Heat-treatment shops still load hot billets into furnaces by hand tongs and hoist. They need a six-axis industrial robot arm, standing on its own pedestal, that takes a billet from a conveyor, lays it in the furnace and comes back, on three shifts in a fenced cell.

The air holds scale dust and reaches 45 °C, and the open door radiates heat on whatever is near it. The load must stay up when the power fails. When a furnace is relined, a fork-lift truck takes the robot away without its pedestal. The gripper needs one air line and six signals. The controller stands in its own cabinet.

The maker is a heavy-machinery builder. Its boring heads stop at 100 mm diameter, and its lathes cannot take shafts 800 mm long.

| Need | Target or limit |
|---|---|
| Load with gripper | 120 kg, centred up to 150 mm ahead of the tool face |
| Level reach, turning axis to wrist centre | at least 2,200 mm |
| Swing about the upright axis | at least 270° |
| Speed | at least 90°/s on the three large axes, 130°/s on the wrist axes |
| Repeatability | ±0.5 mm |
| Floor area of the pedestal | at most 1,250 x 1,500 mm |
| Height of the robot's mounting face | at least 550 mm |
| Mass with pedestal | at most 2,500 kg |
| Tool face | ISO 9409-1-125-6-M10 |
| Supply | 200 V three-phase; air at 0.5 MPa |
| Volume | 1,500 a year |
| Works cost without controller | at most 40,000 dollars |

The designer's answer:

**What the billet asks of the joints**

The load weighs 120 x 9.81 = 1,177 N. Two cases size the robot: holding it at full stretch, and swinging it at full speed. Link masses below are estimates, to be checked by weighing.

**Reach, and where the elbow drive sits**

1. The shoulder stands 240 mm ahead of the turning axis. The lower arm is 950 mm long, and the forearm 1,250 mm, set 250 mm above the elbow. With the arm 75° forward, level reach is 240 + 950 sin 75° + √(1,250² + 250²) = 2,432 mm.

2. An elbow drive on the elbow itself would put a 29 kg motor and a 44 kg reducer there. That adds 73 x 9.81 x 0.92 = 660 N m at the shoulder. I put both drives on the shoulder axis, facing each other. One turns the arm; the other turns a 600 mm crank, whose link moves the elbow as a parallelogram. The forearm then keeps its angle while the arm swings.

3. The price is a limited corner. The controller keeps J2 + J3 within ±65°, so the link's lever never falls below 600 sin 25° = 254 mm. At 9,000 N m peak the link carries 35 kN, about 16 MPa across its eyes, where 2 x 16 x 70 mm of iron stand beside the bore.

**Holding the arm up**

4. About 460 kg hangs on the elbow: 460 x 9.81 x 0.95 sin 75° = 4,140 N m. Arm, link and balancers bring J2 to about 5,300 N m. The shoulder reducer is rated at 3,700, and the motor would need 5,300 / 165 = 32 N m against 30 at stall. A larger drive would cost more and break the common set of motors.

5. Two spring cans therefore pull between the elbow pins and pins 240 mm above the shoulder. At 75° each spring is pressed by 258 mm at 30.7 N/mm (17 mm wire, ten turns), so it pulls 7.9 kN on a lever of 240 mm. The pair gives 3,800 N m and leaves the drive 1,500. Near 45° the springs give only 1,700 of some 3,900 N m, so there the drive holds most, about 2,200.

6. If both springs failed, the brake's 35 x 165 = 5,775 N m, before friction, would pass the 5,300 by only 9%, on estimated masses. That isn't shown to hold: the links must be weighed, and a stronger brake fitted if they are heavier.

**Drives, axis by axis**

7. Cost decides on two motor sizes, three of each, and one reducer type for both shoulder axes.

| Axis | Needed, N m | Rated, N m | Total ratio | Motor at that rating |
|---|---|---|---|---|
| J1 | acceleration only | 3,900 | 180 | 22 of 30 N m |
| J2 | about 2,200 | 3,700 | 165 | 22 of 30 |
| J3 | about 2,200 | 3,700 | 165 | 22 of 30 |
| J4 | 470 and about 35 for the hand's own weight | 580 | 84 | 6.9 of 8.5 |
| J5 | 1,177 x 0.40 = 470, likewise | 600 | 121 | 5.0 of 8.5 |
| J6 | the billet's offset to the side | 400 | 81 | 4.9 of 8.5 |

   At full stretch the load is 2.83 m out and swings ½ x 120 x (2.83 x 1.75)² = 1.5 kJ at 100°/s; the links hold about as much again, by estimate. J1's 9,000 N m peak gives both within 3,000 / 9,000 = 0.33 rad.

8. Cycloidal reducers keep play small at the joint. A needle bearing joins the hubs of arm and crank, so both shoulder reducers share the tilt of a hard swing. The J2 reducer then sees an estimated 6,500 of its 7,000 N m.

**A wrist that works at a furnace door**

9. Motors in the wrist would sit at the door, and three of them would add 27 x 9.81 x 1.25 = 330 N m at the elbow. They go behind the elbow and drive through three concentric shafts.

10. The inner shaft is a 21 mm bar running about 1.26 m between bearings, and whirls near 1,600 rpm. The 38:78 gear pair of J4 and J5 would turn it at up to 1,460 rpm. J6 therefore gets 20:56, and its shaft runs at 1,015.

11. The shafts are too long for the lathes. They are cut from tube and bar and ground at their seats; short turned stubs with hobbed splines are welded on. The wrist plugs on to these splines and comes off after twelve M8 screws.

12. Forearm and fork are aluminium A356, because mass there loads every joint behind them. The gear case is A356 too. Turret, lower arm, link and elbow housing are ductile iron, the base cast iron, and the crank with its counterweight cast steel.

**Cables and hoses through a 300° swing**

13. A loop outside the turret would sweep through the scale. I use a hollow J1 reducer with its motor beside it, and lead the bundle up a fixed pipe of 90 mm bore. About 660 mm of loose bundle takes the twist. The wrist's cables, the air hose and the tool cable go on through the arm's hub, inside the arm and between the elbow's stub pins.

14. Lip seals, O-rings and gaskets close the grease rooms, with sealant at the gear case's joint. Each balancer rod has a wiper and a graphite-plugged bush.

**End stops**

15. Two dogs on the turret trip a switch at 151° and meet a soft steel pin at 158°. The pin bends and is renewed, which spares the base. Polyurethane buffers stop J2 and J3.

**Pedestal and lifting**

16. A welded plate box on a square-tube plinth carries the base, held by eight M20 floor anchors. Fork pockets are bolted to the turret, as the robot leaves without its pedestal.

**Making**

- Large housings: sand-cast round cores. At 1,500 a year the patterns pay, where welded boxes would need long fitting hours each.
- Shoulder reducer seats, 284 mm, and the arm's hub seats: beyond the boring heads, so roughed, then ground in line in one holding. Other seats over 100 mm are milled where 0.14 mm of play or more will do; the closer ones, up to J1's 400 mm, must be ground too, which is still to be planned.
- Elbow bearings: 95 mm outside, so their seats can be line-bored. The cups bear on circlips, which leaves each bore straight through.
- Pedestal plates, access cover and arm hatch: laser-cut S235; the plinth is sawn from square tube, and the base's seat is faced after welding.
- Pins, caps and cartridges: turned.
- Spur gears: 16MnCr5, turned, hobbed and hardened.
- Bought: motors, reducers, slewing ring, bearings, lapped mitre pairs, seals, buffers, switches and sockets.

**Assembly and service**

1. Weld, face and paint the pedestal.
2. On an open stand, join base, slewing ring, J1 reducer and turret.
3. Slide crank and arm together, lower them between the cheeks, and push the reducers in from outside.
4. Pin on link and elbow housing; bolt on the forearm.
5. Slide in the three shafts from behind; fit gear case and motors; plug on the wrist, built on a bench.
6. Close the spring cans in a press, and pin them on with the arm upright and a spacer holding the rod out.
7. Lay the cables, grease, and zero J2 and J3 with a 10 mm pin.
8. Lift the robot on to the pedestal's dowels.

In service, grease goes in at nipples. A can is exchanged whole.

**Check against the brief**

| Target | Verdict |
|---|---|
| 120 kg load | holding torques within ratings on every axis, tightest on J4 with 505 of 580 N m; full cycle to be tested |
| Load held without power | met by calculation with the springs whole; every motor has a brake: 5,775 N m on J2 and J3 against 2,200, at least 12 x 84 = 1,008 on J4 and J5 against 505 |
| Reach | met: 2,432 mm, over 2,200 |
| Swing | met: 300°, over 270° |
| Speed | met: 100, 109 and 100°/s, over 90; wrist 210, 148 and 210°/s, over 130 |
| Repeatability | to be tested |
| Floor area | met: 1,120 x 1,340 mm, within 1,250 x 1,500 |
| Mounting height | met: 658 mm, over 550 |
| Mass | not shown: 2,200 kg by estimate; adding up the links gives some 110 kg more, which leaves 8% to 2,500. To be weighed, and castings thinned if over |
| Tool face | met: six M10 on 125 mm, 80 mm recess, 10 mm dowel hole |
| Supply | met: 200 V and 0.5 MPa, at the base's panel |
| Air line and six signals for the gripper | missed: they end at two outlets on the elbow, and the model has no run from there to the gripper. Before release, the way of a heat-resistant hose and cable has to be worked out, with their clips and enough slack to clear the wrist in every pose; that slack may narrow the travel of J4 to J6 |
| Dust, heat, fork-lift handling | to be tested; the door's heat on the wrist must first be worked out, as no shield is drawn |
| Three shifts | not shown: the life of reducers, bearings and springs has to be worked out for the cycle |
| Volume | processes chosen for 1,500 a year; capacity to be tested |
| Cost | not costed; shared motors and reducers, castings and plain plate serve it |

Weak spots I accept or must still close:

- The elbow housing's heavy places may cast with voids. The pattern must therefore set risers on them, and chills where no riser can stand; the first castings must be sawn up to show whether that is enough.
- The J2 reducer has little spare tilt capacity, 7% by estimate. If the weighed links bring the tilt over 7,000 N m, J1 must accelerate more gently or the reducer grow.
- The wrist axes turn one another: over J4's 240°, J5 would tilt by 240 / 59 = 4.1° with its motor still. The controller therefore turns J5's motor by 78 / 38 = 2.05° for each degree of J4, and J6's by 56 / 20 = 2.8° for each degree of J4 and of J5. Beside J4 at full speed, J5 then keeps 145 of its 148°/s. The model's motion leaves these added turns out.

design.py (build123d, millimetres) builds the pieces and their assembly, and ends with product, the parts list, where each made piece names the folder of its shop programs. Its other words: bodies: what moves as one, the first standing still; joins: how the copies of a body hold; joints: a tree, each at 0 in the pose drawn; loops: pins that close a linkage; couples: gears, screws, belts and cables; springs: their two ends; order: each copy with the way it comes from, and how far; show: about six seconds of the product at work; stands: false if it is held, hung or bolted down; mounted: what a wall, door or bench holds; carries: the load of its use; yearly: how many are made in a year; spec: the ratings, loads, sizes and flows of such a product; drives: what moves each axis; tools: tool points with their payload; harnesses: wires and cables with their ends, holds and runs, cut to length. Part 1 of 5:

FILE: design.py
"""Six-axis parallelogram robot for 120 kg, on its pedestal.

Each link has a frame of its own on its joint: x forward, y to the robot's left, z up.
Round pieces lie along z.
"""

import functools
import math
from collections import defaultdict
from typing import NamedTuple

from build123d import *


X, Y, Z = Vector(1, 0, 0), Vector(0, 1, 0), Vector(0, 0, 1)
RIGHT, LEFT = SIDES = (-1, 1)


# ---------------------------------------------------------------- kinds of feature


class Round(NamedTuple):
    """A turned piece. From start upward, each step is (diameter, up to z); a cone adds its last diameter."""
    outside: list
    inside: list = []
    start: float = 0
    edge: float = 0.5


class Teeth(NamedTuple):
    """Involute teeth from z = low to high; one tooth points along x."""
    module: float
    count: int
    low: float
    high: float


class Bore(NamedTuple):
    """A round seat or face, cut from top down to floor round a cored hole, or round an island that stays.
    Seats that are in line are only roughed from their own sides, and finished together."""
    name: str
    on: Plane
    d: float
    floor: float
    top: float
    cored: float = 0
    island: float = 0
    lead: float = 0
    in_line: bool = False


class Pocket(NamedTuple):
    """A flat floor in its plane, w by h with corners of radius r, cleared up to top."""
    name: str
    on: Plane
    w: float
    h: float
    top: float
    r: float = 25


class Holes(NamedTuple):
    """Holes that go down from their plane; above it, each is spot-faced sink_d wide up to sink."""
    name: str
    on: Plane
    spots: list
    d: float
    depth: float
    kind: str = "drill"
    through: bool = True
    sink: float = 0
    sink_d: float = 0
    screw: int = 0
    fine: float = 0


class Motor(NamedTuple):
    """An AC servo with brake and absolute encoder."""
    side: float
    corners: float
    flange: float
    length: float
    cap: float
    spigot: float
    circle: float
    screw: int
    shaft: float
    reach: float
    key: float
    key_length: float
    sockets: float
    plug: int
    swivel: float = 0


# Metric screws: pitch, clearance hole, counterbore, head, hexagon
SCREWS = {3: (0.5, 3.4, 6.5, 5.5, 2.5), 4: (0.7, 4.5, 8, 7, 3), 5: (0.8, 5.5, 10, 8.5, 4), 6: (1, 6.6, 11, 10, 5),
          8: (1.25, 9, 15, 13, 6), 10: (1.5, 11, 18, 16, 8), 12: (1.75, 13.5, 20, 18, 10),
          16: (2, 17.5, 26, 24, 14), 20: (2.5, 22, 40, 30, 17)}
BORED = 19  # turned holes from this size are bored and chamfered, smaller ones only drilled
TAP_RUNOUT = 2  # pitches of core hole under a blind thread


def polar(r, angle):
    return r * math.cos(math.radians(angle)), r * math.sin(math.radians(angle))


def ring(d, count, first=None):
    """Spots evenly spaced on a circle; the first lies half a step from x, or at the angle given."""
    return [polar(d / 2, (180 / count if first is None else first) + 360 * k / count) for k in range(count)]


def four(u, v):
    return [(u, v), (-u, v), (-u, -v), (u, -v)]


def oblong(w, h, r, u=0, v=0):
    return [(u + a, v + b, r) for a, b in four(w / 2, h / 2)]


def both(half):
    """Spots or corners, and their mirror images about the second axis."""
    return half + [(-u, *rest) for u, *rest in reversed(half)]


def level(z, x=0, y=0, way=1):
    """A plane that looks up, or down."""
    return Plane((x, y, z), X, Z * way)


def flank(side, y, x=0, z=0):
    """A plane that looks to one side, y out from the middle."""
    return Plane((x, side * y, z), X, Y * side)


def across(x, y=0, z=0, way=1):
    """A plane that looks forward, or back; its second axis points up."""
    return Plane((x, y, z), Y * way, X * way)


def on_flank(side, spots):
    """Spots (x, z) in the coordinates of a flank."""
    return [(x, -side * z) for x, z in spots]


def tapped(name, on, spots, size, depth, through=False, sink=0, sink_d=0):
    return Holes(name, on, spots, size, depth, "tap", through, sink, sink_d, size)


def fine_tapped(name, on, spots, size, pitch, depth, **spot_face):
    return Holes(name, on, spots, size, depth, "tap", fine=pitch, **spot_face)


def cleared(name, on, spots, size, depth, sink=0):
    """Clearance holes for screws whose heads bear on the plane."""
    return Holes(name, on, spots, SCREWS[size][1], depth, "drill", True, sink, SCREWS[size][2], size)


def spot_faces(holes):
    """Only the seats for the heads, where the holes are drilled from the other side."""
    return holes._replace(d=0, depth=0)


# ---------------------------------------------------------------- sizes

CENTRE = [(0, 0)]
DRAFT = 1.2  # degrees, on castings
STOCK = 4  # on cast faces that are machined
SKIM = 2 * STOCK  # height that is cleared over such a face
SLIP = 0.04  # play of a spigot in a bored seat, taken off the shaft
PILOT = 0.02  # the same where both are ground, and centre a motor on its reducer
MILLED_SLIP = 0.14  # the same where seat or spigot is milled
WIDE_SLIP = 0.2  # the same, from 170 across, where the spigot sets no running part on its centre
SLIDE = 0.06  # over size in the bore of a gear that slides on its key
TIGHT = 0.02  # step of interference in press fits
SNUG = 0.012  # interference of a ball bearing's seat
FLOAT = 0.02  # play in the inner ring of a floating bearing, taken off the shaft
LEAD = 0.8  # lead-in of a bored seat
TOOLING_D = 7  # holes by which a casting is screwed to its fixture
SQUEEZED = 0.8  # share of its thickness that an O-ring or gasket keeps
GASKET_T = 1
GASKET_GAP = SQUEEZED * GASKET_T
CORDS = {84: 1.5, 90: 2, 108: 2, 110: 3, 114: 3, 128: 2, 152: 1.5, 210: 3, 270: 3, 404: 3}  # O-rings by their bore
DRAIN_PLUG = (14, 1.5, 10)  # DIN 906: thread, pitch, length
# DIN 472 by their bore: the groove's diameter and width, the ring's thickness and breadth
CIRCLIPS = {47: ("Circlip", 49.5, 1.85, 1.75, 4.4), 68: ("Link circlip", 71, 2.65, 2.5, 6.1), 95: ("Elbow circlip", 98.5, 3.15, 3, 8.6)}


def gland(on, bore):
    """The groove for an O-ring in a face."""
    return Bore("O-ring gland", on, bore + 2.7 * CORDS[bore], -SQUEEZED * CORDS[bore], 0, island=bore)


def sealed_seat(name, on, d, depth, cored):
    """A bored seat with an O-ring at its mouth."""
    mouth = gland(on, round(d))._replace(island=0, cored=cored)
    return [mouth, Bore(name, on.offset(mouth.floor), d, -depth - mouth.floor, 0, cored, lead=0.3)]


def grease_ports(on, spots, wall):
    """Threads through a wall, for a nipple or for the screw that shuts an outlet; both go in with sealant."""
    return tapped("grease port", on, spots, 6, wall, True)


def grease_way(on, depth, sink=0):
    """A drilling through a thick wall, with such a thread at its mouth."""
    return [Holes("grease way", on, CENTRE, 5, depth, sink=sink, sink_d=18), tapped("grease port", on, CENTRE, 6, 8)]


def grease_drain(on, depth):
    """A wide drilling by which old grease leaves a main reducer, with a thread for its plug"""
    size, pitch, length = DRAIN_PLUG
    return [Holes("grease drain", on, CENTRE, size - pitch, depth, "stepped", False, 8, 18), fine_tapped("drain plug", on, CENTRE, size, pitch, length + 2)]


def circlip_groove(on, bore):
    """DIN 472; the bearing lies above the plane."""
    d, width, *_ = CIRCLIPS[bore][1:]
    return Bore("circlip groove", on, d, -width, 0, bore)


def zero_hole(on, depth, through=False):
    """J2 and J3 are zeroed with a 10 mm pin, which passes two such holes when they are in line"""
    return Holes("zero hole", on, CENTRE, 10, depth, "ream", through)


def zero_mark(x, y, z):
    """J1 and J4 to J6 are zeroed by two such marks in line, which tell the motor's turn; its encoder gives the rest"""
    return Holes("zero mark", level(z, x, y), CENTRE, 2.5, 2, through=False)


SHOULDER_X, SHOULDER_Z = 240, 1000
ARM, CRANK = 950, 600
OFFSET, FOREARM, HAND = 250, 1250, 250
HEADING = 90  # of the base on the pedestal
POSE = {"J1": 32, "J2": -58, "J3": 5, "J4": -90, "J5": 0, "J6": 0}
TRAVEL = {"J1": (-150, 150), "J2": (-62, 75), "J3": (-105, 30), "J4": (-240, 240), "J5": (-120, 120), "J6": (-360, 360)}
RATIO = {"J1": 45, "J2": 165, "J3": 165, "J4": 41, "J5": 59, "J6": 29}  # of the reducers
CORNER = 65  # the most that J2 + J3 comes to, each way
TRIP, OVERRUN = 0.5, 1  # degrees from the end of a range to its switch, and to its buffer

# Pedestal
PLINTH, PLINTH_WALL = 120, 6
STAND_W, STAND_L, STAND_H, STAND_Y = 960, 1180, 495, -150
TOP_T, FOOT_T, PLATE_T, FOOT_RIM = 25, 20, 12, 80
FOOT_W, FOOT_L = STAND_W + 2 * FOOT_RIM, STAND_L + 2 * FOOT_RIM
GUSSET = [(0, 0, 0), (66, 0, 0), (66, 20, 0), (26, 220, 0), (0, 220, 0)]
GUSSET_MID, GUSSET_END = 80, 30  # from the middle and from the corner of each wall
STAND_TOP = PLINTH + FOOT_T + STAND_H + TOP_T
STAND_LUG, STAND_LUG_Z = [(0, -90, 0), (76, -24, 20), (76, 44, 30), (0, 60, 0)], STAND_TOP - 110
STAND_LUG_EYE = Holes("eye", level(FOOT_T), [(38, 6)], 36, FOOT_T)
# Eight M20 floor anchors pass the plinth, and their nuts bear on the foot plate beside the gussets
CORNER_ANCHOR, SIDE_ANCHOR = (FOOT_W / 2 - 45, (FOOT_L - PLINTH) / 2), (FOOT_W / 2 - 45, 150)
FLOOR_HOLES = Holes("floor anchors", level(FOOT_T), four(*CORNER_ANCHOR) + four(*SIDE_ANCHOR), 24, FOOT_T)
BEAM_HOLES, RAIL_HOLES = ([FLOOR_HOLES._replace(on=flank(s, PLINTH / 2), spots=[(u, v), (u, -v)], depth=PLINTH_WALL) for s in SIDES]
                          for u, v in ((0, CORNER_ANCHOR[0]), (SIDE_ANCHOR[0] - (FOOT_W - PLINTH) / 2, SIDE_ANCHOR[1])))
# A hand hole in the right wall leads to the harness clamp and the earth screw under the base
ACCESS_W, ACCESS_H, ACCESS_AT, ACCESS_T = 340, 300, (320, 30), 3
ACCESS_SCREWS = cleared("cover screws", level(ACCESS_T), four(ACCESS_W / 2 + 15, ACCESS_H / 2 - 30), 6, ACCESS_T)
ACCESS_THREADS = tapped("cover screws", level(PLATE_T, *ACCESS_AT), ACCESS_SCREWS.spots, 6, PLATE_T, True)
# The base stands on a seat that is faced after welding, and two dowels place it
ANCHORS, BASE_DOWELS, SEAT_T = four(335, 255) + four(255, 335), [(352, 216), (-352, -216)], TOP_T - 1.5
TOP_TOOLING = Holes("tooling holes", level(TOP_T), four(440, 550) + four(440, 180), TOOLING_D, TOP_T)
TOP_CUTS = [Pocket("base seat", level(SEAT_T, 0, -STAND_Y - 50), 790, 890, TOP_T - SEAT_T + 1, 16),
            tapped("base bolts", level(SEAT_T, 0, -STAND_Y), ANCHORS, 20, SEAT_T, True),
            Holes("dowels", Plane((0, -STAND_Y, SEAT_T), Y, Z), BASE_DOWELS, 16, SEAT_T, "ream")]

# Motors: IEC flange faces 200 / 114.3 and 145 / 110
MAIN = Motor(176, 226, 18, 310, 42, 114.3, 200, 12, 35, 70, 10, 50, 276, 40)
SMALL = Motor(130, 164, 12, 166, 34, 110, 145, 8, 24, 50, 8, 40, 137, 23)
SWIVELS = {"J1": 125, "J4": 55, "J5": -55}  # the angled sockets are turned from the flange by so many degrees
SPIGOT, CAP_RIM = 5, 6  # depth of a motor's recess, and the flange of its encoder cap
KEYWAYS = {6: 2.8, 8: 3.3, 10: 3.3}  # DIN 6885: width, and depth in the hub
KEY_RELIEF = 8  # width of the undercut at the floor of a pinion's bore, into which the slotting tool runs out
KEY_W, KEY_SEAT, KEYS = 6, 3.5, {16: "Key", 20: "Long key"}


def cap_screws(motor):
    return cleared("cap screws", level(motor.length + CAP_RIM), ring(motor.side - 4, 4, 22.5), 4, CAP_RIM, motor.cap)._replace(sink_d=12)


def cap_threads(motor):
    return tapped("cap screws", level(motor.length), cap_screws(motor).spots, 4, 8)


def motor_seat(motor, on, cored, depth, through=False):
    """Recess for the spigot, gland for the O-ring and four threads."""
    return [Bore("motor recess", on, motor.spigot + 2 * SLIP, -SPIGOT, 0, cored),
            gland(on, round(motor.spigot))._replace(island=0, cored=motor.spigot),
            tapped("motor screws", on, ring(motor.circle, 4), motor.screw, depth, through)]


def tooling(face, spots, depth):
    """Tooling holes whose screw heads lie under a machined face."""
    return Holes("tooling holes", face.offset(-SKIM), spots, TOOLING_D, depth - SKIM, "stepped", sink=SKIM + STOCK, sink_d=22)


def motor_screws(motor):
    return cleared("motor screws", level(motor.flange), ring(motor.circle, 4), motor.screw, motor.flange)


def keyseat(d, z, length=20):
    return Pocket("keyseat", Plane((d / 2 - KEY_SEAT, 0, z), Z, X), length, KEY_W, KEY_SEAT + 1, KEY_W / 2)


# Bearings and seals: bore, outside, width
BALL = {"6004": (20, 42, 12), "6204": (20, 47, 14), "6007": (35, 62, 14), "6008": (40, 68, 15),
        "6010": (50, 80, 16), "61911": (55, 80, 13), "61818": (90, 115, 13)}
TAPER = {"32008": (40, 68, 19), "32012": (60, 95, 23)}
ROLLER = {"NNF5005": (25, 47, 30)}  # two full rows between ribs, which hold it both ways; two seals, and a grease groove in the outer ring
DOUBLE_ROW, NEEDLE = {"3008": (40, 68, 21)}, {"NA4832": (160, 200, 40)}
RACEWAYS = {"NA4832": 175}  # a plain inner ring, which slides out of the needles; these stay in the outer ring
BEARINGS = BALL | TAPER | ROLLER | DOUBLE_ROW | NEEDLE
SEALS = {"Link seal": (50, 68, 8), "Forearm seal": (50, 65, 8), "Input seal": (60, 80, 8), "Elbow seal": (80, 100, 10),
         "Wrist seal": (90, 110, 8), "Pipe seal": (100, 120, 12)}
DOWELS = {"Dowel": (8, 20), "Flange dowel": (10, 28), "Base dowel": (16, 40)}
SHIMS = {20: (28, 2), 35: (45, 2), 40: (50, 1), 50: (62, 2), 60: (75, 1)}  # DIN 988 by bore; their thickness sets backlash and preload
NUTS = {"Clip nut": (6, 10, 5.2), "Switch nut": (12, 15, 2.5), "Air nut": (16, 19, 2.5), "Socket nut": (16, 19, 2.8)}  # thread, flats, height
CLIPS = {"Trunk clip": 30, "Arm clip": 20}
CLIP_W, CLIP_T = 15, 3

# Base
BASE_W, BASE_R, BASE_H, BASE_WALL = 680, 250, 140, 16
LUG, LUG_AT, LUG_H = 190, 285, 36
BASE_RIB = [(350, 30, 0), (490, 30, 0), (490, 42, 0), (372, 130, 0), (350, 130, 0)]
BOX_X, BOX_W = -480, 360
CEILING, WELL_R, CARRIER_Z, RING_Z = 78, 228, 100, 150
RING_BORE, RING_RACE, RING_D, RING_H = 466, 590, 700, 40
FLANGE_Z, FLANGE_T, FLANGE_R = 195, 30, 355
PIPE = Round([(100, 278)], [(90, 278)], CEILING, 1)
# The stop pin stands in a pillar between roof and floor of the cable box. A dog that comes at full speed (2.7 kJ) bends it
# by 35 degrees, with 90 kN, which puts 130 MPa at most into the base; the pin is then renewed
STOP_X, STOP_Z, STOP_SOCKET, STOP_GRIP, STOP_FOOT, STOP_FLOOR, STOP_CORE = -404, 138, 50, 44, 30, 25, 42
STOP_PILLAR = [(0, 0, 0), (48, 0, 0), (48, 18, 0), (41, 30, 10), (41, 70, 30), (58, 108, 10), (58, 130, 0), (0, 130, 0)]
STOP_PIN = Round([(STOP_FOOT - 0.2, 28), (STOP_SOCKET - 3, STOP_Z - STOP_GRIP + 2), (STOP_SOCKET + TIGHT, STOP_Z), (58, 141), (48, 148, 40), (40, 235)], [], 3, 1)
SWITCHES, SWITCH_TOP = [polar(398, 170), polar(398, 190)], FLANGE_Z - 2
SWITCH_LENGTHS = {"Limit switch": 75, "Short limit switch": 40}
J1_ZERO = 135  # degrees round base and turret
# Old grease leaves the sump under the J1 reducer through a rib to the front wall
SUMP_X, SUMP_Y, SUMP_Z = 206, 50, 90
J1_DRAIN = grease_drain(across(BASE_W / 2 - 5, SUMP_Y, SUMP_Z), BASE_W / 2 - SUMP_X + 8)
PANEL_W, PANEL_H, PANEL_T, PANEL_Z = 344, 126, 4, 68
PANEL_SCREWS = cleared("panel screws", level(PANEL_T), four(160, 36) + four(55, 57), 5, PANEL_T)
ANCHOR_SCREWS = cleared("base bolts", level(LUG_H - 2), ANCHORS, 20, LUG_H, 6)
RING_SCREWS = cleared("ring screws", level(RING_H - 13), ring(510, 16), 12, RING_H, 13)
CARRIER_SCREWS = cleared("carrier screws", level(CEILING + 2, way=-1), ring(240, 12), 16, 24, 4)
TRUNK_CLIP = Plane((0, -165, CEILING + 2), Y, -Z)
EARTH = tapped("earth screw", level(CEILING + 2, -150, 62, -1), CENTRE, 6, 14, sink=8, sink_d=50)


def clip_spot(clip):
    """Where a P-clip's screw lies, seen from under the cable, which runs along x."""
    return [(0, CLIPS[clip] / 2 + 10)]


def clip_thread(on, clip):
    return tapped("clip screw", on, clip_spot(clip), 6, 12)


def clip_seat(on, clip):
    """A spot face for a P-clip, and its thread."""
    return [Holes("clip seat", on, [(0, CLIPS[clip] / 2 - 6)], 0, 0, sink=8, sink_d=50), clip_thread(on, clip)]


BASE_TOOLING = Holes("tooling holes", level(BASE_H), ring(610, 12, 0), TOOLING_D, 28)
BASE_CUTS = [
    BASE_TOOLING,
    Pocket("underside", level(0, -50, way=-1), 900, 800, SKIM), CARRIER_SCREWS, *clip_seat(TRUNK_CLIP, "Trunk clip"), EARTH,
    Holes("base bolts", level(0, way=-1), ANCHORS, ANCHOR_SCREWS.d, LUG_H),
    Holes("dowels", level(0, way=-1), [(x, -y) for x, y in BASE_DOWELS], 16.03, 20, "ream", False),
    Bore("ring seat", level(RING_Z), 547.5, 0, SKIM + 2, island=RING_BORE - SLIP),
    Bore("carrier recess", level(CARRIER_Z + 5), 300, -5, 0, 92, lead=LEAD),
    Bore("pipe seat", level(CARRIER_Z), 100 - 4 * TIGHT, -23, 0, 92, lead=LEAD),
    tapped("ring screws", level(RING_Z), RING_SCREWS.spots, 12, 24), spot_faces(ANCHOR_SCREWS),
    Pocket("stop seat", level(STOP_Z, STOP_X), 76, 176, 4, 9), zero_mark(*polar(362, J1_ZERO), BASE_H),
    Bore("stop socket", level(STOP_Z, STOP_X), STOP_SOCKET, -STOP_GRIP, 0, STOP_CORE, lead=LEAD),
    Holes("stop foot", level(STOP_FLOOR, STOP_X), CENTRE, STOP_FOOT, STOP_FLOOR + 0.5, through=False),
    Holes("sump", level(CARRIER_Z + 5, SUMP_X, SUMP_Y), CENTRE, 12, CARRIER_Z + 4 - SUMP_Z, through=False),
    fine_tapped("switch holes", level(STOP_Z), SWITCHES, 12, 1, 22),
    Pocket("panel face", across(BOX_X, 0, PANEL_Z, -1), BOX_W + 30, 180, SKIM),
    tapped("panel screws", across(BOX_X, 0, PANEL_Z, -1), PANEL_SCREWS.spots, 5, 12)]

# Connector panel and junction board
# Latched and sealed heavy-duty housings, sizes 24 B and 6 B: place, length of the insert, and its blocks of contacts (x, columns, rows, pitch of the rows, diameter)
SOCKETS = {"Power": (level(PANEL_T, 80, 10), 106, [(-22, 6, 2, 14, 4), (22, 6, 4, 7, 2.5)]),
           "Signal": (Plane((-26, 0, PANEL_T), Y, Z), 46, [(0, 4, 6, 5, 1.6)])}
AIR_AT, TOOL_AT, PORT_D = (52, -36), (100, -36), 16
BOARD_AT, BOARD_W, BOARD_H, BOARD_T, STANDOFF = -97, 90, 90, 1.6, 6
BOARD_SPOTS = four(40, 40)
PANEL_MOUTH = (BOX_W - 64, 100, 10)


def socket_screws(length):
    return cleared("socket screws", level(4), four(length / 2 + 12, 16), 4, 4)


# J1 drive
J1_WHEEL_TEETH, J1_PINION_TEETH = Teeth(2.5, 96, 222, 247), Teeth(2.5, 24, 220, 249)
J1_MOTOR_R, J1_MOTOR_ANGLE, J1_MOTOR_Z = 150, 216, 400
# Slewing ring and reducer sit on close pilots, which base and turret each get in one set-up. The ring alone sets the height: the case floats along the carrier.
J1_CASE = Round([(400, 170), (460, FLANGE_Z), (400 - SLIP, 210)], [(300.1, 210)], 110)
J1_CARRIER = Round([(300 - SLIP, 210)], [(106, 129.9), (141, 140.1), (130.1, 210)], CARRIER_Z)
J1_INPUT = Round([(140, 140), (130, 212), (156, 222), (116 - SLIP, 230)], [(104, 230)], 130)
J1_CASE_SCREWS = cleared("case screws", level(170, way=-1), ring(430, 16), 12, 25)
J1_GLANDS = gland(level(FLANGE_Z), 404), gland(level(CARRIER_Z, way=-1), 114)  # in case and carrier
J1_WHEEL = Round([(245, 247)], [(116, 238), (160, 247)], 222)
J1_WHEEL_SCREWS = cleared("wheel screws", level(238), ring(140, 6), 8, 16)
J1_BEARING_Z = 272  # the pinion runs in a bearing of its own, next to its teeth
J1_PINION = Round([(65, 249), (60, J1_BEARING_Z), (55 + SNUG, 286), (54, 394)], [(16, 232), (9, 330), (MAIN.shaft + SLIP, 394)], 220)

# Turret, about the shoulder axis
CHEEK_IN, CHEEK_OUT, HOOD_Y, TURRET_WALL = 122, 215, 262, 12
DECK = 272 - SHOULDER_Z
TURRET_SIDE = [(48, -706, 14), (172, -178, 60), (205, -60, 200), (205, 205, 200), (-205, 205, 200),
               (-205, -320, 70), (-345, -445, 70), (-412, -745, 0), (-70, -745, 0), (-70, -706, 0)]
TURRET_INSIDE = [(36, -690, 20), (153, -186, 10), (60, -186, 0), (-186, -60, 0), (-186, -225, 0), (-500, -225, 0), (-500, DECK, 0), (-86, DECK, 0), (-86, -690, 0)]
CHEEK_ROOM = [(60, -200, 0), (148, -200, 0), (175, -104, 0), (60, -104, 0)]
TURRET_GAP = [(260, -172, 0), (260, 320, 0), (-260, 320, 0), (-260, -240, 0), (-68, -240, 0), (23, -172, 0)]
BELLY_SIDE = [(20, -704, 0), (260, -704, 0), (260, -222, 0), (172, -168, 0), (20, -168, 0)]
BELLY_R, BELLY_X, BELLY_LEAN, BELLY_W = 430, 96, 13, 396
TURRET_FOOT = [(0, FLANGE_Z - STOCK, 0), (FLANGE_R + STOCK, FLANGE_Z - STOCK, 0), (FLANGE_R + STOCK, FLANGE_Z + FLANGE_T, 8),
               (290, FLANGE_Z + FLANGE_T, 8), (286, 272, 12), (0, 272, 0)]
SKIRT_R, SKIRT_TOP = 268, 550
# Stop dog by radius and angle. As drawn it trips a switch at 151 degrees of J1 and meets the stop pin at 158.
# The flange's rim has threads all round, so each dog can be set in steps of 15 degrees to fence the swing
DOG = [(340, 3, 0), (368, 3, 4), (428, 12, 4), (428, 19, 4), (378, 19, 6), (380, 33, 200), (380, 47, 200), (377, 60, 6), (340, 60, 0)]
DOG_T, DOG_STEP, DOG_GRIP = 25, 15, 20
DOG_SCREWS = {DOG_STEP: 80, 2 * DOG_STEP: 30, 3 * DOG_STEP: 30}  # angle and length


def radial(r, angle, z=0, x=0):
    """A plane that looks away from an upright axis at x."""
    return Plane(Vector(polar(r, angle)) + (x, 0, z), Z, polar(1, angle))


DOG_CUTS = [cleared("dog screw", radial(FLANGE_R + length - DOG_GRIP, angle, DOG_T / 2), CENTRE, 12, length - DOG_GRIP + 1, 16) for angle, length in DOG_SCREWS.items()]
DOG_THREADS = [tapped("dog screw", radial(FLANGE_R, angle, FLANGE_Z + DOG_T / 2 - SHOULDER_Z, -SHOULDER_X), CENTRE, 12, DOG_GRIP + 3) for angle in range(0, 360, DOG_STEP)]
PIN_Z = 240  # lower pin of the balancers
HOOD = [(212, -16, 10), (212, 138, 205), (58, 206, 40), (52, 294, 42)]
HOOD_R, SWING_R = 174, 192
LIFTING_LUG = [(62, 185, 0), (50, 294, 10), (-6, 294, 10), (-18, 185, 0)]
BATTERY_X, BATTERY_Z, BATTERY_Y, BATTERY_HOLE = -5, -298, 250, 82
FOOT_PAD = [(-26, -682, 6), (34, -682, 6), (34, -622, 6), (-26, -622, 6)]
GROMMET_X, GROMMET_Z, GROMMET_D = -118, -290, 56  # the motors' plugs pass
# At full speed J2 carries 1.3 kJ and J3 1.1 kJ. A switch cuts the drives before each buffer is met; a buffer takes 0.7 to 0.8 kJ
# at half its height, and the brake the rest. The castings stay clear of each other over that stroke.
BUFFERS = {"Arm buffer": (60, 40, 10), "Heel buffer": (50, 50, 10), "Stop buffer": (60, 40, 10)}  # diameter, height, stud
# A cross beam carries the crank's buffer; the buffer on the arm's heel meets an anvil behind the front wall
CRANK_STOP_AT = Plane(Rot(0, -TRAVEL["J3"][1] - OVERRUN, 0) * Pos(-325, 78, -169.7 - BUFFERS["Stop buffer"][1]))
ANVIL_X, ANVIL_Y, ANVIL_Z = 50, -58, -214


def buffer_seat(piece, turn, start, end, along, y=0):
    """Where a buffer stands that is met by the side of an outline, so far along from start toward end, once that is turned."""
    ahead = (Vector(end[0], 0, end[1]) - Vector(start[0], 0, start[1])).normalized()
    return Plane(turn * Plane(Vector(start[0], y, start[1]) + ahead * along, Y, ahead.cross(Y)).offset(-BUFFERS[piece][1]).location)


def to_hub(r, angle, y):
    """A plane that looks at the shoulder axis, so many degrees forward from above."""
    return Plane(Rot(0, angle, 0) * level(r, 0, y, -1).location)


# Overtravel switches of the shoulder: their seats, and how far each stands out. That of J2 sees the lip of the arm's notch,
# or a finger behind it; that of J3 the crank's beam; that of the corner, in the arm, two lobes on the crank's hub
LIP_ANGLE, CORNER_SWITCH_ANGLE, SWITCH_LUG_Y = 115, 5, CHEEK_IN + 4
J2_SWITCH_ANGLE = LIP_ANGLE + TRAVEL["J2"][1] + TRIP
SWITCH_SEATS = {"J2": (to_hub(194, J2_SWITCH_ANGLE, 22), 12.5), "corner": (to_hub(163, CORNER_SWITCH_ANGLE, 78), 6.5),
                "J3": (Plane(Rot(0, -TRAVEL["J3"][1] - TRIP, 0) * flank(RIGHT, -SWITCH_LUG_Y, -165, -154).location), 7.5)}
SWITCH_THREADS = {use: fine_tapped("switch hole", on, CENTRE, 12, 1, 16) for use, (on, _) in SWITCH_SEATS.items()}
SWITCH_LUG = [(-100, -160, 0), (-84, -236, 16), (-46, -238, 16), (-20, -190, 0)]
SHOULDER_ZERO = (-183, -38)
BRACKET_AT = across(-208, -168, -150, -1)
POCKET_SPOTS = [polar(191, angle) for angle in (16, 29)]
J1_MOTOR_AT = Plane(Pos(-SHOULDER_X, 0, J1_MOTOR_Z - SHOULDER_Z) * Rot(0, 0, J1_MOTOR_ANGLE) * Pos(J1_MOTOR_R, 0) * Rot(0, 0, 90))
UNDER_TURRET = level(FLANGE_Z - SHOULDER_Z, -SHOULDER_X, way=-1)
TURRET_SPOTS = ring(650, 24)
TURRET_SCREWS = cleared("flange screws", level(FLANGE_Z + FLANGE_T - 2 - SHOULDER_Z, -SHOULDER_X), TURRET_SPOTS[-5:3:-1], 12, FLANGE_T + STOCK, 3)
# No cutter reaches under the column, so the front screws bear on washers
FRONT_SCREWS = cleared("front screws", TURRET_SCREWS.on.offset(2), TURRET_SPOTS[:4] + TURRET_SPOTS[-4:], 12, FLANGE_T)
J1_INLET = grease_ports(level(DECK, -SHOULDER_X), [polar(175, 165)], 18)
ARM_NOSE = [(150, 92, 0), (226, 203, 12), (220, 252, 12), (150, 290, 0)]
BUMPER_AT = buffer_seat("Arm buffer", Rot(0, TRAVEL["J2"][1] + OVERRUN, 0), *ARM_NOSE[:2], 82)

# Shoulder reducers and their motor plates, from the middle of the robot
OUTPUT_Y, CASE_Y, PLATE_Y, MOTOR_Y = 110, 175, 195, 254
OUTPUT_D, CASE_D = 230, 284
SHOULDER_CASE = Round([(CASE_D - SLIP, CASE_Y), (336, PLATE_Y), (260 - PILOT, 225)], [(OUTPUT_D + 0.1, 225)], 124)
SHOULDER_CARRIER = Round([(OUTPUT_D - SLIP, 225)], [(0, 129.9), (71, 140.1), (60.1, 225)], OUTPUT_Y)
SHOULDER_INPUT = Round([(70, 140), (60, MOTOR_Y - SPIGOT)], [(0, 182), (MAIN.shaft + SLIP, MOTOR_Y - SPIGOT)], 130)
SHOULDER_GLANDS = gland(level(PLATE_Y), 270), gland(level(OUTPUT_Y, way=-1), 210)
INPUT_SEAL_Y = MOTOR_Y - SPIGOT - SEALS["Input seal"][2]
OUTPUT_SCREWS = cleared("output screws", level(208), ring(180, 9, 90), 16, 98, 17)
MOTOR_PLATE = Round([(336, 215), (282, MOTOR_Y, 262)],
                    [(260, 227), (66, INPUT_SEAL_Y), (80, MOTOR_Y - SPIGOT), (MAIN.spigot, MOTOR_Y - SQUEEZED * CORDS[114]), (122, MOTOR_Y)], PLATE_Y)
PLATE_SCREWS = cleared("case screws", level(215), ring(310, 16), 12, 20)
# Grease goes in at the motor plate, through the reducer, out of its carrier into a dish in the hub, and from there to a drain
PLATE_INLET = grease_ports(level(MOTOR_Y), [(112, 0)], 27)
CARRIER_WINDOWS = Holes("windows", level(225), ring(116, 3, 90), 24, 225 - OUTPUT_Y)
DISH_D, DRAIN_R, DRAIN_Y = 150, 64, 92
MOTOR_PLATE_CUTS = [PLATE_SCREWS, PLATE_INLET, tapped("motor screws", level(MOTOR_Y), ring(MAIN.circle, 4), 12, 19.7)]

# Balancers; z runs down the can from its upper pin
BALANCER_Y, EYE_T, EYE_BORE = 295, 30, 47 - 1.5 * TIGHT
CAN_D, CAN_WALL, CAN_TOP, CAN_END, CAN_RIM = 174, 5, 60, 610, 10
CAN_BORE = CAN_D - 2 * CAN_WALL
CAN_HEAD = Round([(CAN_D, CAN_TOP + CAN_RIM), (CAN_BORE - 0.4, CAN_TOP + 15)], [], CAN_TOP, 2)
# The guide bush has graphite plugs and needs no grease; a wiper in the foot's face keeps the scale out of it
BUSH = Round([(33 + 2 * TIGHT, CAN_END - 8)], [(25.12, CAN_END - 8)], CAN_END - 48)
WIPER = Round([(33, CAN_END)], [(29, CAN_END - 1, 25), (25, CAN_END)], CAN_END - 5, 0)
CAN_FOOT = Round([(116, CAN_END - 15), (CAN_BORE - 0.4, CAN_END - CAN_RIM), (CAN_D, CAN_END)],
                 [(33, CAN_END - 8), (27, WIPER.start), (33, CAN_END)], CAN_END - 36, 1)
CAN_LUG = [(-38, -38, 36), (CAN_TOP, -46, 0), (CAN_TOP, 46, 0), (-38, 38, 36)]
ROD_EYE = [(-38, -22, 4), (-22, -38, 4), (62, -38, 3), (62, 38, 3), (-22, 38, 4), (-38, 22, 4)]
ROD_D, ROD_START, ROD_END = 25, 40, 575  # from the lower pin
EYE_CUTS = [Bore("bearing seat", level(EYE_T), EYE_BORE, -EYE_T - 1, 0, 42, lead=LEAD)]
LUG_PORT, EYE_PORT = (grease_ports(on, CENTRE, 16) for on in (across(-38, 0, EYE_T / 2, -1), flank(RIGHT, 38, 0, EYE_T / 2)))
ROD_SOCKET = Holes("rod socket", across(62, 0, EYE_T / 2), CENTRE, ROD_D, 62 - ROD_START, through=False)
ROD_CUTS = [tapped("disc screw", level(ROD_END), CENTRE, 16, 34)]
# The disc slides in the can on a guide strip, and two holes let the air by
DISC = Round([(116, ROD_END + 10), (CAN_BORE - 1.5, ROD_END + 28)], [(ROD_D + 0.2, ROD_END), (17.5, ROD_END + 28)], ROD_END - 6, 1)
STRIP_GROOVE = Bore("strip groove", level(ROD_END + 24), CAN_BORE, -10, 0, island=CAN_BORE - 3.2)
STRIP_W, STRIP_T = 9.7, 1.5
DISC_VENTS = Holes("vents", level(ROD_END + 28), both([(40, 0)]), 16, 34)
SPRING_WIRE, SPRING_D, SPRING_COILS, SPRING_FREE = 17, 156, 10, 520
JOURNAL = [(31, BALANCER_Y - EYE_T / 2), (25, BALANCER_Y + EYE_T / 2 - 0.3)]
JOURNAL_THREAD = tapped("retainer screw", level(JOURNAL[1][1]), CENTRE, 10, 20)
BALANCER_PIN = Round([(36 - SLIP, HOOD_Y), (88, 276), *JOURNAL], [], HOOD_Y - 28)
BALANCER_PIN_SCREWS = cleared("pin screws", level(267.5), ring(64, 4), 8, 5.5, 8.5)
RETAINER = Round([(31, 1), (50, 5)], [(11, 5)], edge=0.3)

# Fork-lift pockets
POCKET_L, POCKET_W, POCKET_H, POCKET_WALL, POCKET_Y, POCKET_Z = 550, 200, 100, 5, 425, 158
POCKET_FOOT = [(176, 24, 4), (218, 24, 4), (218, 160, 4), (112, 160, 4), (112, 138, 4), (156, 84, 60)]
POCKET_ARM, POCKET_ARM_X = [(274, 30, 0), (330, 40, 0), (500, 92, 0), (500, 108, 0), (325, 108, 0), (325, 154, 0), (274, 154, 0)], 200


def cheek_cuts(s):
    return [Pocket("hood face", flank(s, HOOD_Y, 0, 150), 470, 320, STOCK + 1),
            Bore("flange seat", flank(s, CASE_Y), 338, 0, STOCK, 274),
            Bore("reducer seat", flank(s, CASE_Y), CASE_D, CHEEK_IN - CASE_Y - 1, 0, 274, lead=LEAD, in_line=True),
            Holes("case screws", flank(s, CASE_Y), PLATE_SCREWS.spots, 12 - SCREWS[12][0], CASE_Y - CHEEK_IN),
            tapped("case screws", flank(s, CASE_Y), PLATE_SCREWS.spots, 12, 24),
            Bore("pin seat", flank(s, HOOD_Y, 0, PIN_Z), 36, -30, 0, 28, lead=LEAD),
            tapped("pin screws", flank(s, HOOD_Y, 0, PIN_Z), BALANCER_PIN_SCREWS.spots, 8, 18),
            tapped("pocket screws", flank(s, HOOD_Y), on_flank(s, both(POCKET_SPOTS)), 12, 22)]


BATTERY_SCREWS = cleared("battery screws", level(4), four(47, 47), 5, 4)
BRACKET_T = 4
BRACKET_SCREWS = cleared("bracket screws", level(BRACKET_T), [(-18, 0), (18, 0)], 6, BRACKET_T)
TURRET_CUTS = [
    spot_faces(TURRET_SCREWS), Bore("ring seat", UNDER_TURRET, 730, 0, STOCK + 0.3, island=RING_RACE - SLIP),
    Bore("rim", UNDER_TURRET.offset(-FLANGE_T - 1), 2 * FLANGE_R + 38, 0, FLANGE_T + 1, island=2 * FLANGE_R),
    Bore("underside", UNDER_TURRET, 562, 0, STOCK + 0.3, 390), Bore("spigot end", UNDER_TURRET.offset(2.5), 600, 0, 2, 556),
    Holes("flange screws", UNDER_TURRET, TURRET_SPOTS, TURRET_SCREWS.d, FLANGE_T + 1),
    Bore("reducer seat", UNDER_TURRET, 400, -17, 0, 390, lead=LEAD),
    tapped("case screws", UNDER_TURRET, J1_CASE_SCREWS.spots, 12, 24),
    Bore("seal seat", UNDER_TURRET.offset(-59), 120, -12, 0, 104, lead=LEAD),
    Bore("bearing seat", level(254 - SHOULDER_Z, J1_MOTOR_AT.origin.X, J1_MOTOR_AT.origin.Y, -1), 80 + TIGHT, -38, 0, 72),
    Pocket("motor face", J1_MOTOR_AT, MAIN.side + 2, MAIN.side + 2, SKIM, 28), *motor_seat(MAIN, J1_MOTOR_AT, 88, 22),
    *cheek_cuts(RIGHT), *cheek_cuts(LEFT),
    Pocket("battery face", flank(LEFT, BATTERY_Y, BATTERY_X, BATTERY_Z), 140, 150, SKIM),
    tapped("battery screws", flank(LEFT, BATTERY_Y, BATTERY_X, BATTERY_Z), BATTERY_SCREWS.spots, 5, 12)]
TURRET_TOOLING = tooling(UNDER_TURRET, [polar(335, s * angle) for s in SIDES for angle in range(71, 170, 15)], FLANGE_T)
TURRET_JIG = [TURRET_TOOLING, tapped("crank buffer", CRANK_STOP_AT, CENTRE, 10, 14), tapped("arm buffer", BUMPER_AT, CENTRE, 10, 14),
              tapped("bracket screws", BRACKET_AT, BRACKET_SCREWS.spots, 6, 12), J1_INLET, SWITCH_THREADS["J2"], SWITCH_THREADS["J3"],
              zero_mark(*radial(FLANGE_R - 8, J1_ZERO, FLANGE_Z + FLANGE_T - SHOULDER_Z, -SHOULDER_X).origin),
              *[zero_hole(flank(s, CHEEK_OUT, *SHOULDER_ZERO), CHEEK_OUT - CHEEK_IN, True) for s in SIDES]]

# Battery case for four IEC R20 cells
CELL_D, CELL_L, CELL_SPOTS, BATTERY_DEPTH = 34, 61, four(18, 18), 62

# Cable bracket behind the right cheek; its leg holds the trunk high on the axis of J1
BRACKET_TILT, BRACKET_R = 35, 5
BRACKET_FROM, BRACKET_TO, BRACKET_H, BRACKET_TAB, BRACKET_TAB_W = -144, 30, 32, 34, 40
BRACKET_LEG = [(BRACKET_FROM, -56, 10), (-160, -74, 4), (-160, -104, 4), (-108, -104, 10), (-30, -BRACKET_H / 2, 10)]
TURRET_CLIP = Plane((-150, -90, BRACKET_T), -Y, Z)
CABLE_Y = -54

# Lower arm: height, rear, front, half width, corner radius
ARM_ROWS = [(-178, -26, 26, 118, 10), (-168, -65, 65, 118, 10), (-146, -105, 105, 118, 10), (-108, -144, 144, 118, 10),
            (-58, -170, 170, 118, 10), (0, -180, 180, 118, 10), (58, -170, 180, 118, 11), (108, -144, 179, 118, 13),
            (160, -88, 177, 118, 16), (230, -60, 174, 118, 20), (305, -78, 172, 119, 26), (400, -116, 176, 158, 36),
            (480, -121, 178, 168, 40), (620, -85, 166, 177, 40), (780, -62, 128, 186, 32), (880, -74, 96, 188, 22),
            (950, -79, 79, 188, 12)]
HUB_Y, HUB_GAP, NOTCH_Y, NOTCH_R, ARM_WALL = 118, 24, -10, 158, 12
NOTCH = [(0, 0, 0), (*polar(300, 90 - LIP_ANGLE), 0), (270, -260, 0), (-260, -260, 0), (-260, 226, 0), (-62, 226, 0), (-20, 150, 0)]
FINGER_AT = to_hub(164, J2_SWITCH_ANGLE - TRAVEL["J2"][0] + TRIP, 0)
# A needle bearing joins the hubs of arm and crank, so that both reducers carry them. Of 11,800 N m of tilt in a full swing of J1,
# the J2 reducer then takes 6,500 and the J3 reducer 4,600; the needles bear 28 kN
NEEDLE_BORE, NEEDLE_D, NEEDLE_W = NEEDLE["NA4832"]
NEEDLE_Y = HUB_GAP - NEEDLE_W


def from_hub(r, angle, y):
    """A plane that looks away from the shoulder axis."""
    return Plane(Rot(0, angle, 0) * Pos(0, y, r))


def hub_cuts(s, angle):
    """The seat of a reducer's carrier, with the dish and the first leg of the drain."""
    drain = from_hub(DRAIN_R, angle, 0).origin
    return [Bore("output recess", flank(s, HUB_Y), OUTPUT_D, OUTPUT_Y - HUB_Y, 1, lead=LEAD, in_line=s == RIGHT), Bore("grease dish", flank(s, OUTPUT_Y - 2), DISH_D, 0, 2),
            tapped("output screws", flank(s, OUTPUT_Y), OUTPUT_SCREWS.spots, 16, 26), zero_hole(flank(s, HUB_Y, *SHOULDER_ZERO), 16),
            Holes("grease drain", flank(s, OUTPUT_Y, drain.X, drain.Z), CENTRE, 14, OUTPUT_Y - DRAIN_Y + 7, through=False)]


ARM_DRAIN_ANGLE, CRANK_DRAIN_ANGLE = 300, 120  # between two output screws
ARM_DRAIN, CRANK_DRAIN = (grease_drain(from_hub(r, angle, s * DRAIN_Y), r - DRAIN_R) for s, r, angle in ((RIGHT, 172, ARM_DRAIN_ANGLE), (LEFT, 143, CRANK_DRAIN_ANGLE)))
NEEDLE_PORT = grease_way(from_hub(136, 300, HUB_GAP - NEEDLE_W / 2), 37)
HUB_ROOM, HUB_SLOT = (-74, -36, 164), [(0, 0, 0), (-150, 260, 0), (-300, 0, 0), (-200, -260, 0), (60, -260, 0)]
EAR_R, EAR_IN, EAR_OUT = 82, 125, 192
FORK_GAP = [(-174, 500, 0), (42, 840, 60), (260, 840, 0), (260, 1100, 0), (-260, 1100, 0), (-260, 500, 0)]
FORK_WALL = [(-184, 462, 0), (50, 828, 70), (320, 828, 0), (320, 1100, 0), (-320, 1100, 0), (-320, 462, 0)]
ARM_ROOT = [(4, 150, 0), (100, 50, 0), (158, 50, 0), (156, 262, 0), (-40, 262, 0), (-36, 228, 0)]
NOSE_ROOM = [(140, 150, 0), (196, 216, 8), (194, 240, 8), (140, 268, 0)]
NOSE_BLEND = [(169, 146, 108, 310, 40), (177, 110, 132, 287, 24), (192, 82, 160, 262, 12)]  # x, width, from z, to z, corner radius
LIP_AT, LIP_R = to_hub(0, LIP_ANGLE, 0), 20
HATCH_AT = Plane((-101, -20, 345), Y, (-math.cos(math.radians(20)), 0, -math.sin(math.radians(20))))
HATCH_W, HATCH_H, HATCH_T, HATCH_FRAME = 170, 130, 3, 24
HATCH_SCREWS = cleared("hatch screws", level(HATCH_T), four(74, 54), 6, HATCH_T)
ARM_CLIPS = [Plane((70, -40, 350), Z, -X), Plane((100, 0, 690), Z, -X)]
# Two buffers in wells on the arm's back stop the parallelogram both ways: a pad on the counterweight meets one, the elbow's lever the other
WEIGHT_STOP = [(-517, 88, 4), (-567, 128, 6), (-584, 96, 0), (-506, 50, 0)]
LEVER_UNDERSIDE = [(-520, -60, 40), (-265, -28, 200)]
BACK_STOPS = [buffer_seat("Stop buffer", Rot(0, CORNER + OVERRUN, 0), *WEIGHT_STOP[:2], 32, 100),
              buffer_seat("Stop buffer", Pos(0, 0, ARM) * Rot(0, -CORNER - OVERRUN, 0), *LEVER_UNDERSIDE, 152, -82)]
# The heel stops J2 backward; it is given as it stands at the anvil
HEEL_TURN, HEEL_X, HEEL_Y = Rot(0, OVERRUN - TRAVEL["J2"][0], 0), ANVIL_X - BUFFERS["Heel buffer"][1], 68
HEEL = [(HEEL_X, -150, 0), (HEEL_X, ANVIL_Z - 27, 2), (-45, ANVIL_Z - 22, 30), (-122, -140, 0), (-90, -120, 0)]
HEEL_AT = Plane(HEEL_TURN * Pos(HEEL_X, -HEEL_Y, ANVIL_Z) * Rot(0, 0, -DRAFT) * across(0, -25).location)
# Grease goes through the pin into the closed room behind the bearing, and leaves under the lip of the seal
ELBOW_PIN = Round([(60 + 2 * TIGHT, 106), (80 - SLIP, EAR_OUT), (150, 206), (56, 276), *JOURNAL], [(14, 232), (0, JOURNAL[1][1])], 80)
ELBOW_PIN_PORT = grease_way(across(-28, 0, 226, -1), 24)
ELBOW_PIN_SCREWS = cleared("pin screws", level(197.5), ring(120, 8), 8, 5.5, 8.5)
ARM_CUTS = [
    *hub_cuts(RIGHT, ARM_DRAIN_ANGLE),
    tapped("equipment screws", flank(LEFT, HUB_Y, -22, 232), four(11, 14), 6, 10),
    Bore("seal face", flank(LEFT, HUB_GAP), 284, 0, STOCK + 1, NEEDLE_D - 10),
    Bore("needle seat", flank(LEFT, HUB_GAP), NEEDLE_D - TIGHT, -NEEDLE_W, 0, NEEDLE_D - 10, lead=LEAD, in_line=True),
    *[cut for s in SIDES for cut in (
        Bore("ear face", flank(s, EAR_OUT, 0, ARM), 170, 0, SKIM + 2, 70),
        Bore("pin seat", flank(s, EAR_OUT, 0, ARM), 80, EAR_IN - EAR_OUT - 1, 0, 70, lead=LEAD, in_line=True),
        tapped("pin screws", flank(s, EAR_OUT, 0, ARM), ELBOW_PIN_SCREWS.spots, 8, 18))]]

ARM_JIG = [tapped("hatch screws", HATCH_AT, HATCH_SCREWS.spots, 6, 12), *[clip_thread(on, "Arm clip") for on in ARM_CLIPS],
           tapped("heel buffer", HEEL_AT, CENTRE, 10, 14), *[tapped("back buffer", on, CENTRE, 10, 13) for on in BACK_STOPS],
           SWITCH_THREADS["corner"], *ARM_DRAIN, *NEEDLE_PORT]

# Crank with its counterweight, and the link
CRANK_PARTING = 78
CRANK_HUB = [(0, NEEDLE_Y - STOCK, 0), (NEEDLE_BORE / 2 + STOCK, NEEDLE_Y - STOCK, 0), (NEEDLE_BORE / 2 + STOCK + 1, 20, 0), (91, 20, 0), (92, 23, 0), (134, 23, 0),
             (136, 62, 4), (145, 62, 4), (146, CRANK_PARTING, 0), (145, HUB_Y, 5), (0, HUB_Y, 0)]
LOBE_R, LOBE_L = 154, 26
CRANK_BEAM = [(0, -140, 0), (0, 26, 0), (-520, 16, 0), (-520, -172, 0), (-230, -168, 300)]
WEIGHT = [(-452, -186, 26), (-452, 30, 26), (-700, 180, 40), (-795, 186, 40), (-862, 80, 40), (-863, -32, 40), (-750, -122, 60), (-595, -186, 40)]
WEIGHT_Y = 150
WEIGHT_PLAN = [(170, -400, 0), (170, -770, 0), (80, -900, 0)]
WEIGHT_RELIEF = [(-410, -220, 0), (-410, 208, 0), (-708, -220, 0)]  # clears the J1 motor, with the buffer at half its height
WEIGHT_STEP, WEIGHT_STEP_Y = [(-440, -34, 0), (-900, 244, 0), (-440, 244, 0)], 92
WEIGHT_SCOOP = [(-610, -84, 0), (-500, -84, 0), (-500, 120, 0), (-624, 120, 0), (-624, 0, 0)]
LINK_SLOT = [(-400, 10, 0), (-400, 260, 0), (-950, 260, 0), (-950, 88, 0), (-CRANK, -66, 58)]
CLEVIS_IN, CLEVIS_OUT, CAP_SEAT_Y, LINK_Y, LINK_R, LINK_W = 40, 90, 55, 35, 52, 54
LINK_PIN = Round([(40, 25), (50 - SLIP, CLEVIS_OUT), (105, CLEVIS_OUT + 12)], [], -55)
LINK_PIN_SCREWS = cleared("pin screws", level(CLEVIS_OUT + 5), ring(80, 4), 6, 5, 7)
LINK_PIN_THREAD = tapped("cap screw", level(-55, way=-1), CENTRE, 16, 30)
# The cap seats on the pin's end, and its flange stays clear of the clevis
LINK_CAP = Round([(50 - SLIP, CLEVIS_OUT + 0.5), (105, CLEVIS_OUT + 12)], [(40 + 2 * SLIP, -LINK_PIN.start), (17.5, 84), (26, CLEVIS_OUT + 12)], 26)
LINK_BEARING_Y = 6  # each eye is bored right through, and the cups bear on circlips
LINK_CUTS = [cut for z in (0, ARM) for s in SIDES for cut in (
    Bore("eye face", flank(s, LINK_Y, 0, z), 2 * LINK_R + 6, 0, SKIM + 2, 60),
    Bore("bearing seat", flank(s, LINK_Y, 0, z), 68 - 2 * TIGHT, -LINK_Y - 1, 0, 60, lead=LEAD, in_line=True),
    circlip_groove(flank(s, LINK_BEARING_Y, 0, z), 68))]
LINK_PORTS = [cut for z, turn in ((0, -52), (ARM, -128)) for cut in grease_way(Plane(Pos(0, 0, z) * Rot(0, turn, 0) * Pos(0, 0, LINK_R)), 24)]


def clevis_cuts():
    """Seats for a link pin and its cap. The cap's seat ends where the boring bar does, and the rest of its hole is wider."""
    left, right = (flank(s, CLEVIS_OUT, -CRANK) for s in (LEFT, RIGHT))
    return [
        *[Bore("cap face", on, 108, 0, SKIM, 40) for on in (left, right)],
        Bore("pin seat", left, 50, CLEVIS_IN - CLEVIS_OUT - 1, 0, 40, lead=LEAD, in_line=True),
        Bore("cap relief", right, 50.6, CAP_SEAT_Y - CLEVIS_OUT, 0, 40, lead=LEAD),
        Bore("cap seat", flank(RIGHT, CAP_SEAT_Y, -CRANK), 50, CLEVIS_IN - CAP_SEAT_Y - 1, 0, 40, in_line=True),
        tapped("pin screws", flank(LEFT, CLEVIS_OUT, -CRANK), LINK_PIN_SCREWS.spots, 6, 14)]


# This seal keeps the grease in the needle bearing
V_RING = Round([(268, HUB_GAP + 3, 264), (276, HUB_GAP + 14)], [(264, HUB_GAP + 3, 260), (254, HUB_GAP + 14)], HUB_GAP - 1.5)
CRANK_CUTS = [
    *hub_cuts(LEFT, CRANK_DRAIN_ANGLE),
    Bore("spigot end", flank(RIGHT, -NEEDLE_Y), 180, 0, STOCK + 1, 120),
    Bore("spigot", flank(RIGHT, -HUB_GAP), 280, 0, NEEDLE_W, island=NEEDLE_BORE + 3 * TIGHT),
    Bore("hub face", flank(RIGHT, -3 - HUB_GAP), 280, 0, 3, island=172),
    Bore("seal seat", flank(RIGHT, -14 - HUB_GAP), 300, 0, 12, island=260),
    tapped("equipment screws", flank(RIGHT, WEIGHT_Y, -770), [(0, 30), (0, -30)], 12, 20),
    *clevis_cuts()]

# Elbow housing, about the elbow axis
HOUSING_Y, DRUM_FRONT, DRUM_REAR = 118, 105, -130
LEVER = [(84, -82, 78), (98, 190, 0), (-112, 190, 0), (-112, 140, 0), (-292, 140, 40), (-520, 64, 40), (-668, 64, 16), (-668, -60, 16),
         *LEVER_UNDERSIDE, (-20, -82, 150)]
LEVER_PLAN = [(130, 200, 0), (130, -235, 0), (CLEVIS_OUT + 3, -525, 40), (CLEVIS_OUT + 3, -700, 0)]
CHANNEL_PLAN = [(98, 62, 20), (98, -330, 60), (74, -500, 12), (CLEVIS_IN, -500, 0), (CLEVIS_IN, -700, 0)]
DRUM = [(0, DRUM_FRONT + STOCK, 0), (141, DRUM_FRONT + STOCK, 0), (141, 80, 4), (135, 76, 4), (135, -30, 8), (152, -38, 8),
        (152, -72, 6), (144, -76, 4), (144, DRUM_REAR + STOCK, 0), (0, DRUM_REAR + STOCK, 0)]
# Both seats are bored right through. Each cup bears on a circlip, and an end cap shuts it off from the cable channel
SEAT_BOSS_Y, ELBOW_BEARING_Y = 64, 82
END_CAP = Round([(95.3, 76)], [(0, 68), (91, 76)], 66)
STRIKER = [(-408, -70, 0), (-408, -4, 8), (-330, 2, 8), (-330, -70, 0)]  # widens the lever's wall where it meets its buffer
NAMEPLATE_AT, NAMEPLATE_Y, NAMEPLATE_T = (-90, 112), HOUSING_Y + 4, 1
NAMEPLATE_PAD, NAMEPLATE = oblong(270, 44, 8, *NAMEPLATE_AT), oblong(262, 36, 4)
NAMEPLATE_SCREWS = cleared("nameplate screws", level(NAMEPLATE_T), four(124, 11), 4, NAMEPLATE_T)
SIDE_PAD, SIDE_PAD_Y = oblong(84, 104, 10, 24, OFFSET), 146
TOP_PAD = [(-22, 340, 0), (72, 340, 0), (68, 398, 8), (-18, 398, 8)]
GEAR_CASE = [(76, -168, 16), (80, -104, 10), (184, -104, 24), (184, 42, 30), (66, 147, 130)]
TUBE_SCREWS = cleared("forearm screws", across(DRUM_REAR + 24, 0, OFFSET, -1), ring(210, 6, 0), 16, 103, 24)
GEAR_CASE_SCREWS = cleared("case screws", across(-172, way=-1), both([(40, 130), (100, 96), (150, 52), (62, -128)]), 10, 42, 78)
CASE_DOWELS = both([(126, 74)])
HOUSING_CLIP = Plane((-190, 0, 54), X, -Z)
# Air and signals for the tool leave the right side of the lever
AIR_PORT, TOOL_PORT = (fine_tapped(name, flank(RIGHT, HOUSING_Y - 2, -300, z), CENTRE, PORT_D, pitch, 20, sink=5, sink_d=30)
                       for name, z, pitch in (("air port", 18, 1), ("tool socket", 62, 1.5)))
HOUSING_CUTS = [
    *[cut for s in SIDES for cut in (
        Bore("seal seat", flank(s, HOUSING_Y), 100, -10, 0, 84, lead=LEAD),
        Bore("bearing seat", flank(s, HOUSING_Y - 10), 95 - 2 * TIGHT, SEAT_BOSS_Y + 9 - HOUSING_Y, 0, 84, lead=LEAD, in_line=True),
        circlip_groove(flank(s, ELBOW_BEARING_Y), 95),
        tapped("equipment screws", flank(s, HOUSING_Y, 20, 162), both([(25, 0)]), 10, 14),
        tapped("equipment screws", flank(s, SIDE_PAD_Y, 24, OFFSET - 34), both([(25, 0)]), 8, 12),
        tapped("equipment screws", flank(s, HOUSING_Y, 66, NAMEPLATE_AT[1]), [(0, 14), (0, -14)], 6, 10),
        tapped("nameplate screws", flank(s, NAMEPLATE_Y, *NAMEPLATE_AT), NAMEPLATE_SCREWS.spots, 4, 9))],
    *clevis_cuts(), AIR_PORT, TOOL_PORT,
    Bore("front face", across(DRUM_FRONT, 0, OFFSET), 290, 0, SKIM + 2, 160),
    Bore("forearm seat", across(DRUM_FRONT, 0, OFFSET), 170, -18, 0, 160, lead=LEAD),
    Holes("forearm screws", across(DRUM_FRONT, 0, OFFSET), TUBE_SCREWS.spots, TUBE_SCREWS.d, 112),
    Pocket("rear face", across(DRUM_REAR, 0, OFFSET + 28, -1), 420, 272, SKIM),
    Bore("bearing seat", across(DRUM_REAR, 0, OFFSET, -1), 80 + TIGHT, -16.5, 0, 70, lead=LEAD),
    Pocket("rear face between the walls", across(DRUM_REAR, 0, OFFSET - 119, -1), 166, 110, SKIM), TUBE_SCREWS,
    tapped("case screws", across(DRUM_REAR, 0, OFFSET, -1), GEAR_CASE_SCREWS.spots, 10, 21),
    Holes("dowels", across(DRUM_REAR, 0, OFFSET, -1), CASE_DOWELS, 8, 12, "ream", False)]
HOUSING_TOOLING = tooling(across(DRUM_REAR, 0, OFFSET, -1), both([(168, 24), (168, -88), (132, -92)]), 30)
HOUSING_JIG = [HOUSING_TOOLING, clip_thread(HOUSING_CLIP, "Arm clip")]

# Gear case and wrist motors, about the forearm's axis; gears run along -x
MOTOR_X, NECK_X = -250, -472
PINION_COUNT, WHEEL_COUNT, MODULE = 38, 78, 2
SIDE_MOTOR_R, SIDE_MOTOR_ANGLE = MODULE * (PINION_COUNT + WHEEL_COUNT) / 2, -16
J6_PINION_COUNT, J6_WHEEL_COUNT = 20, 56  # behind this pair the J6 train turns at 1,015 rpm: 4.3 m/s in the mitre gears, 6.8 in the spur gears
LOW_MOTOR_R = MODULE * (J6_PINION_COUNT + J6_WHEEL_COUNT) / 2
SIDE_MOTORS = both([polar(SIDE_MOTOR_R, SIDE_MOTOR_ANGLE)])
CASE_SLOPE = [(-100, -200, 0), (-100, 170, 0), (-158, 170, 0), (-262, 66, 0), (-262, -200, 0)]
CASE_POCKETS = [([(142, -30, 0), (142, 14, 20), (104, 68, 20), (30, 110, 20)], 204), ([(42, -148, 12), (42, -60, 0)], 218),
                ([(148, -30, 0), (148, 30, 14)], 224)]
NECK_START, NECK_D, NECK_BORE, NECK_SPIGOT, NECK_W, NECK_H = 242, 76, 56, 84, 91, 174
J6_BEARING_Z, J6_FLOAT = 250, 1.5  # the motor's shaft alone places the pinion, whose bearing slides in the neck
PINION_BEARINGS = {"J1": ("61911", J1_BEARING_Z), "J6": ("6008", J6_BEARING_Z)}
NECK_SCREWS = cleared("neck screws", level(262), four(32, 75), 8, 12, 5)._replace(sink_d=18)
NECK_CUTS = [
    Bore("spigot end", level(NECK_START, way=-1), 100, 0, SKIM, NECK_BORE),
    Bore("foot", level(-MOTOR_X, way=-1), 200, 0, 13, island=NECK_SPIGOT - MILLED_SLIP),
    Bore("bearing seat", level(NECK_START, way=-1), 68 + TIGHT, NECK_START - J6_BEARING_Z - BALL["6008"][2] - J6_FLOAT, 0, NECK_BORE, lead=LEAD),
    Holes("neck screws", level(-MOTOR_X, way=-1), NECK_SCREWS.spots, NECK_SCREWS.d, 16),
    Bore("motor face", level(-NECK_X), 190, 0, SKIM, NECK_BORE), *motor_seat(SMALL, level(-NECK_X), NECK_BORE, 18, True),
    spot_faces(NECK_SCREWS)]
CASE_FLOOR, CASE_FACE = 229, across(DRUM_REAR)  # the case is bolted on metal to metal, with anaerobic flange sealant
CASE_INLET = grease_ports(across(MOTOR_X, way=-1), [(0, 44)], 22)
CASE_OUTLET = grease_ports(flank(RIGHT, 183, -185, -32), CENTRE, 29)
CASE_TOOLING = Holes("tooling holes", across(DRUM_REAR + STOCK), both([(14, 128), (70, 114)]), TOOLING_D, 92)
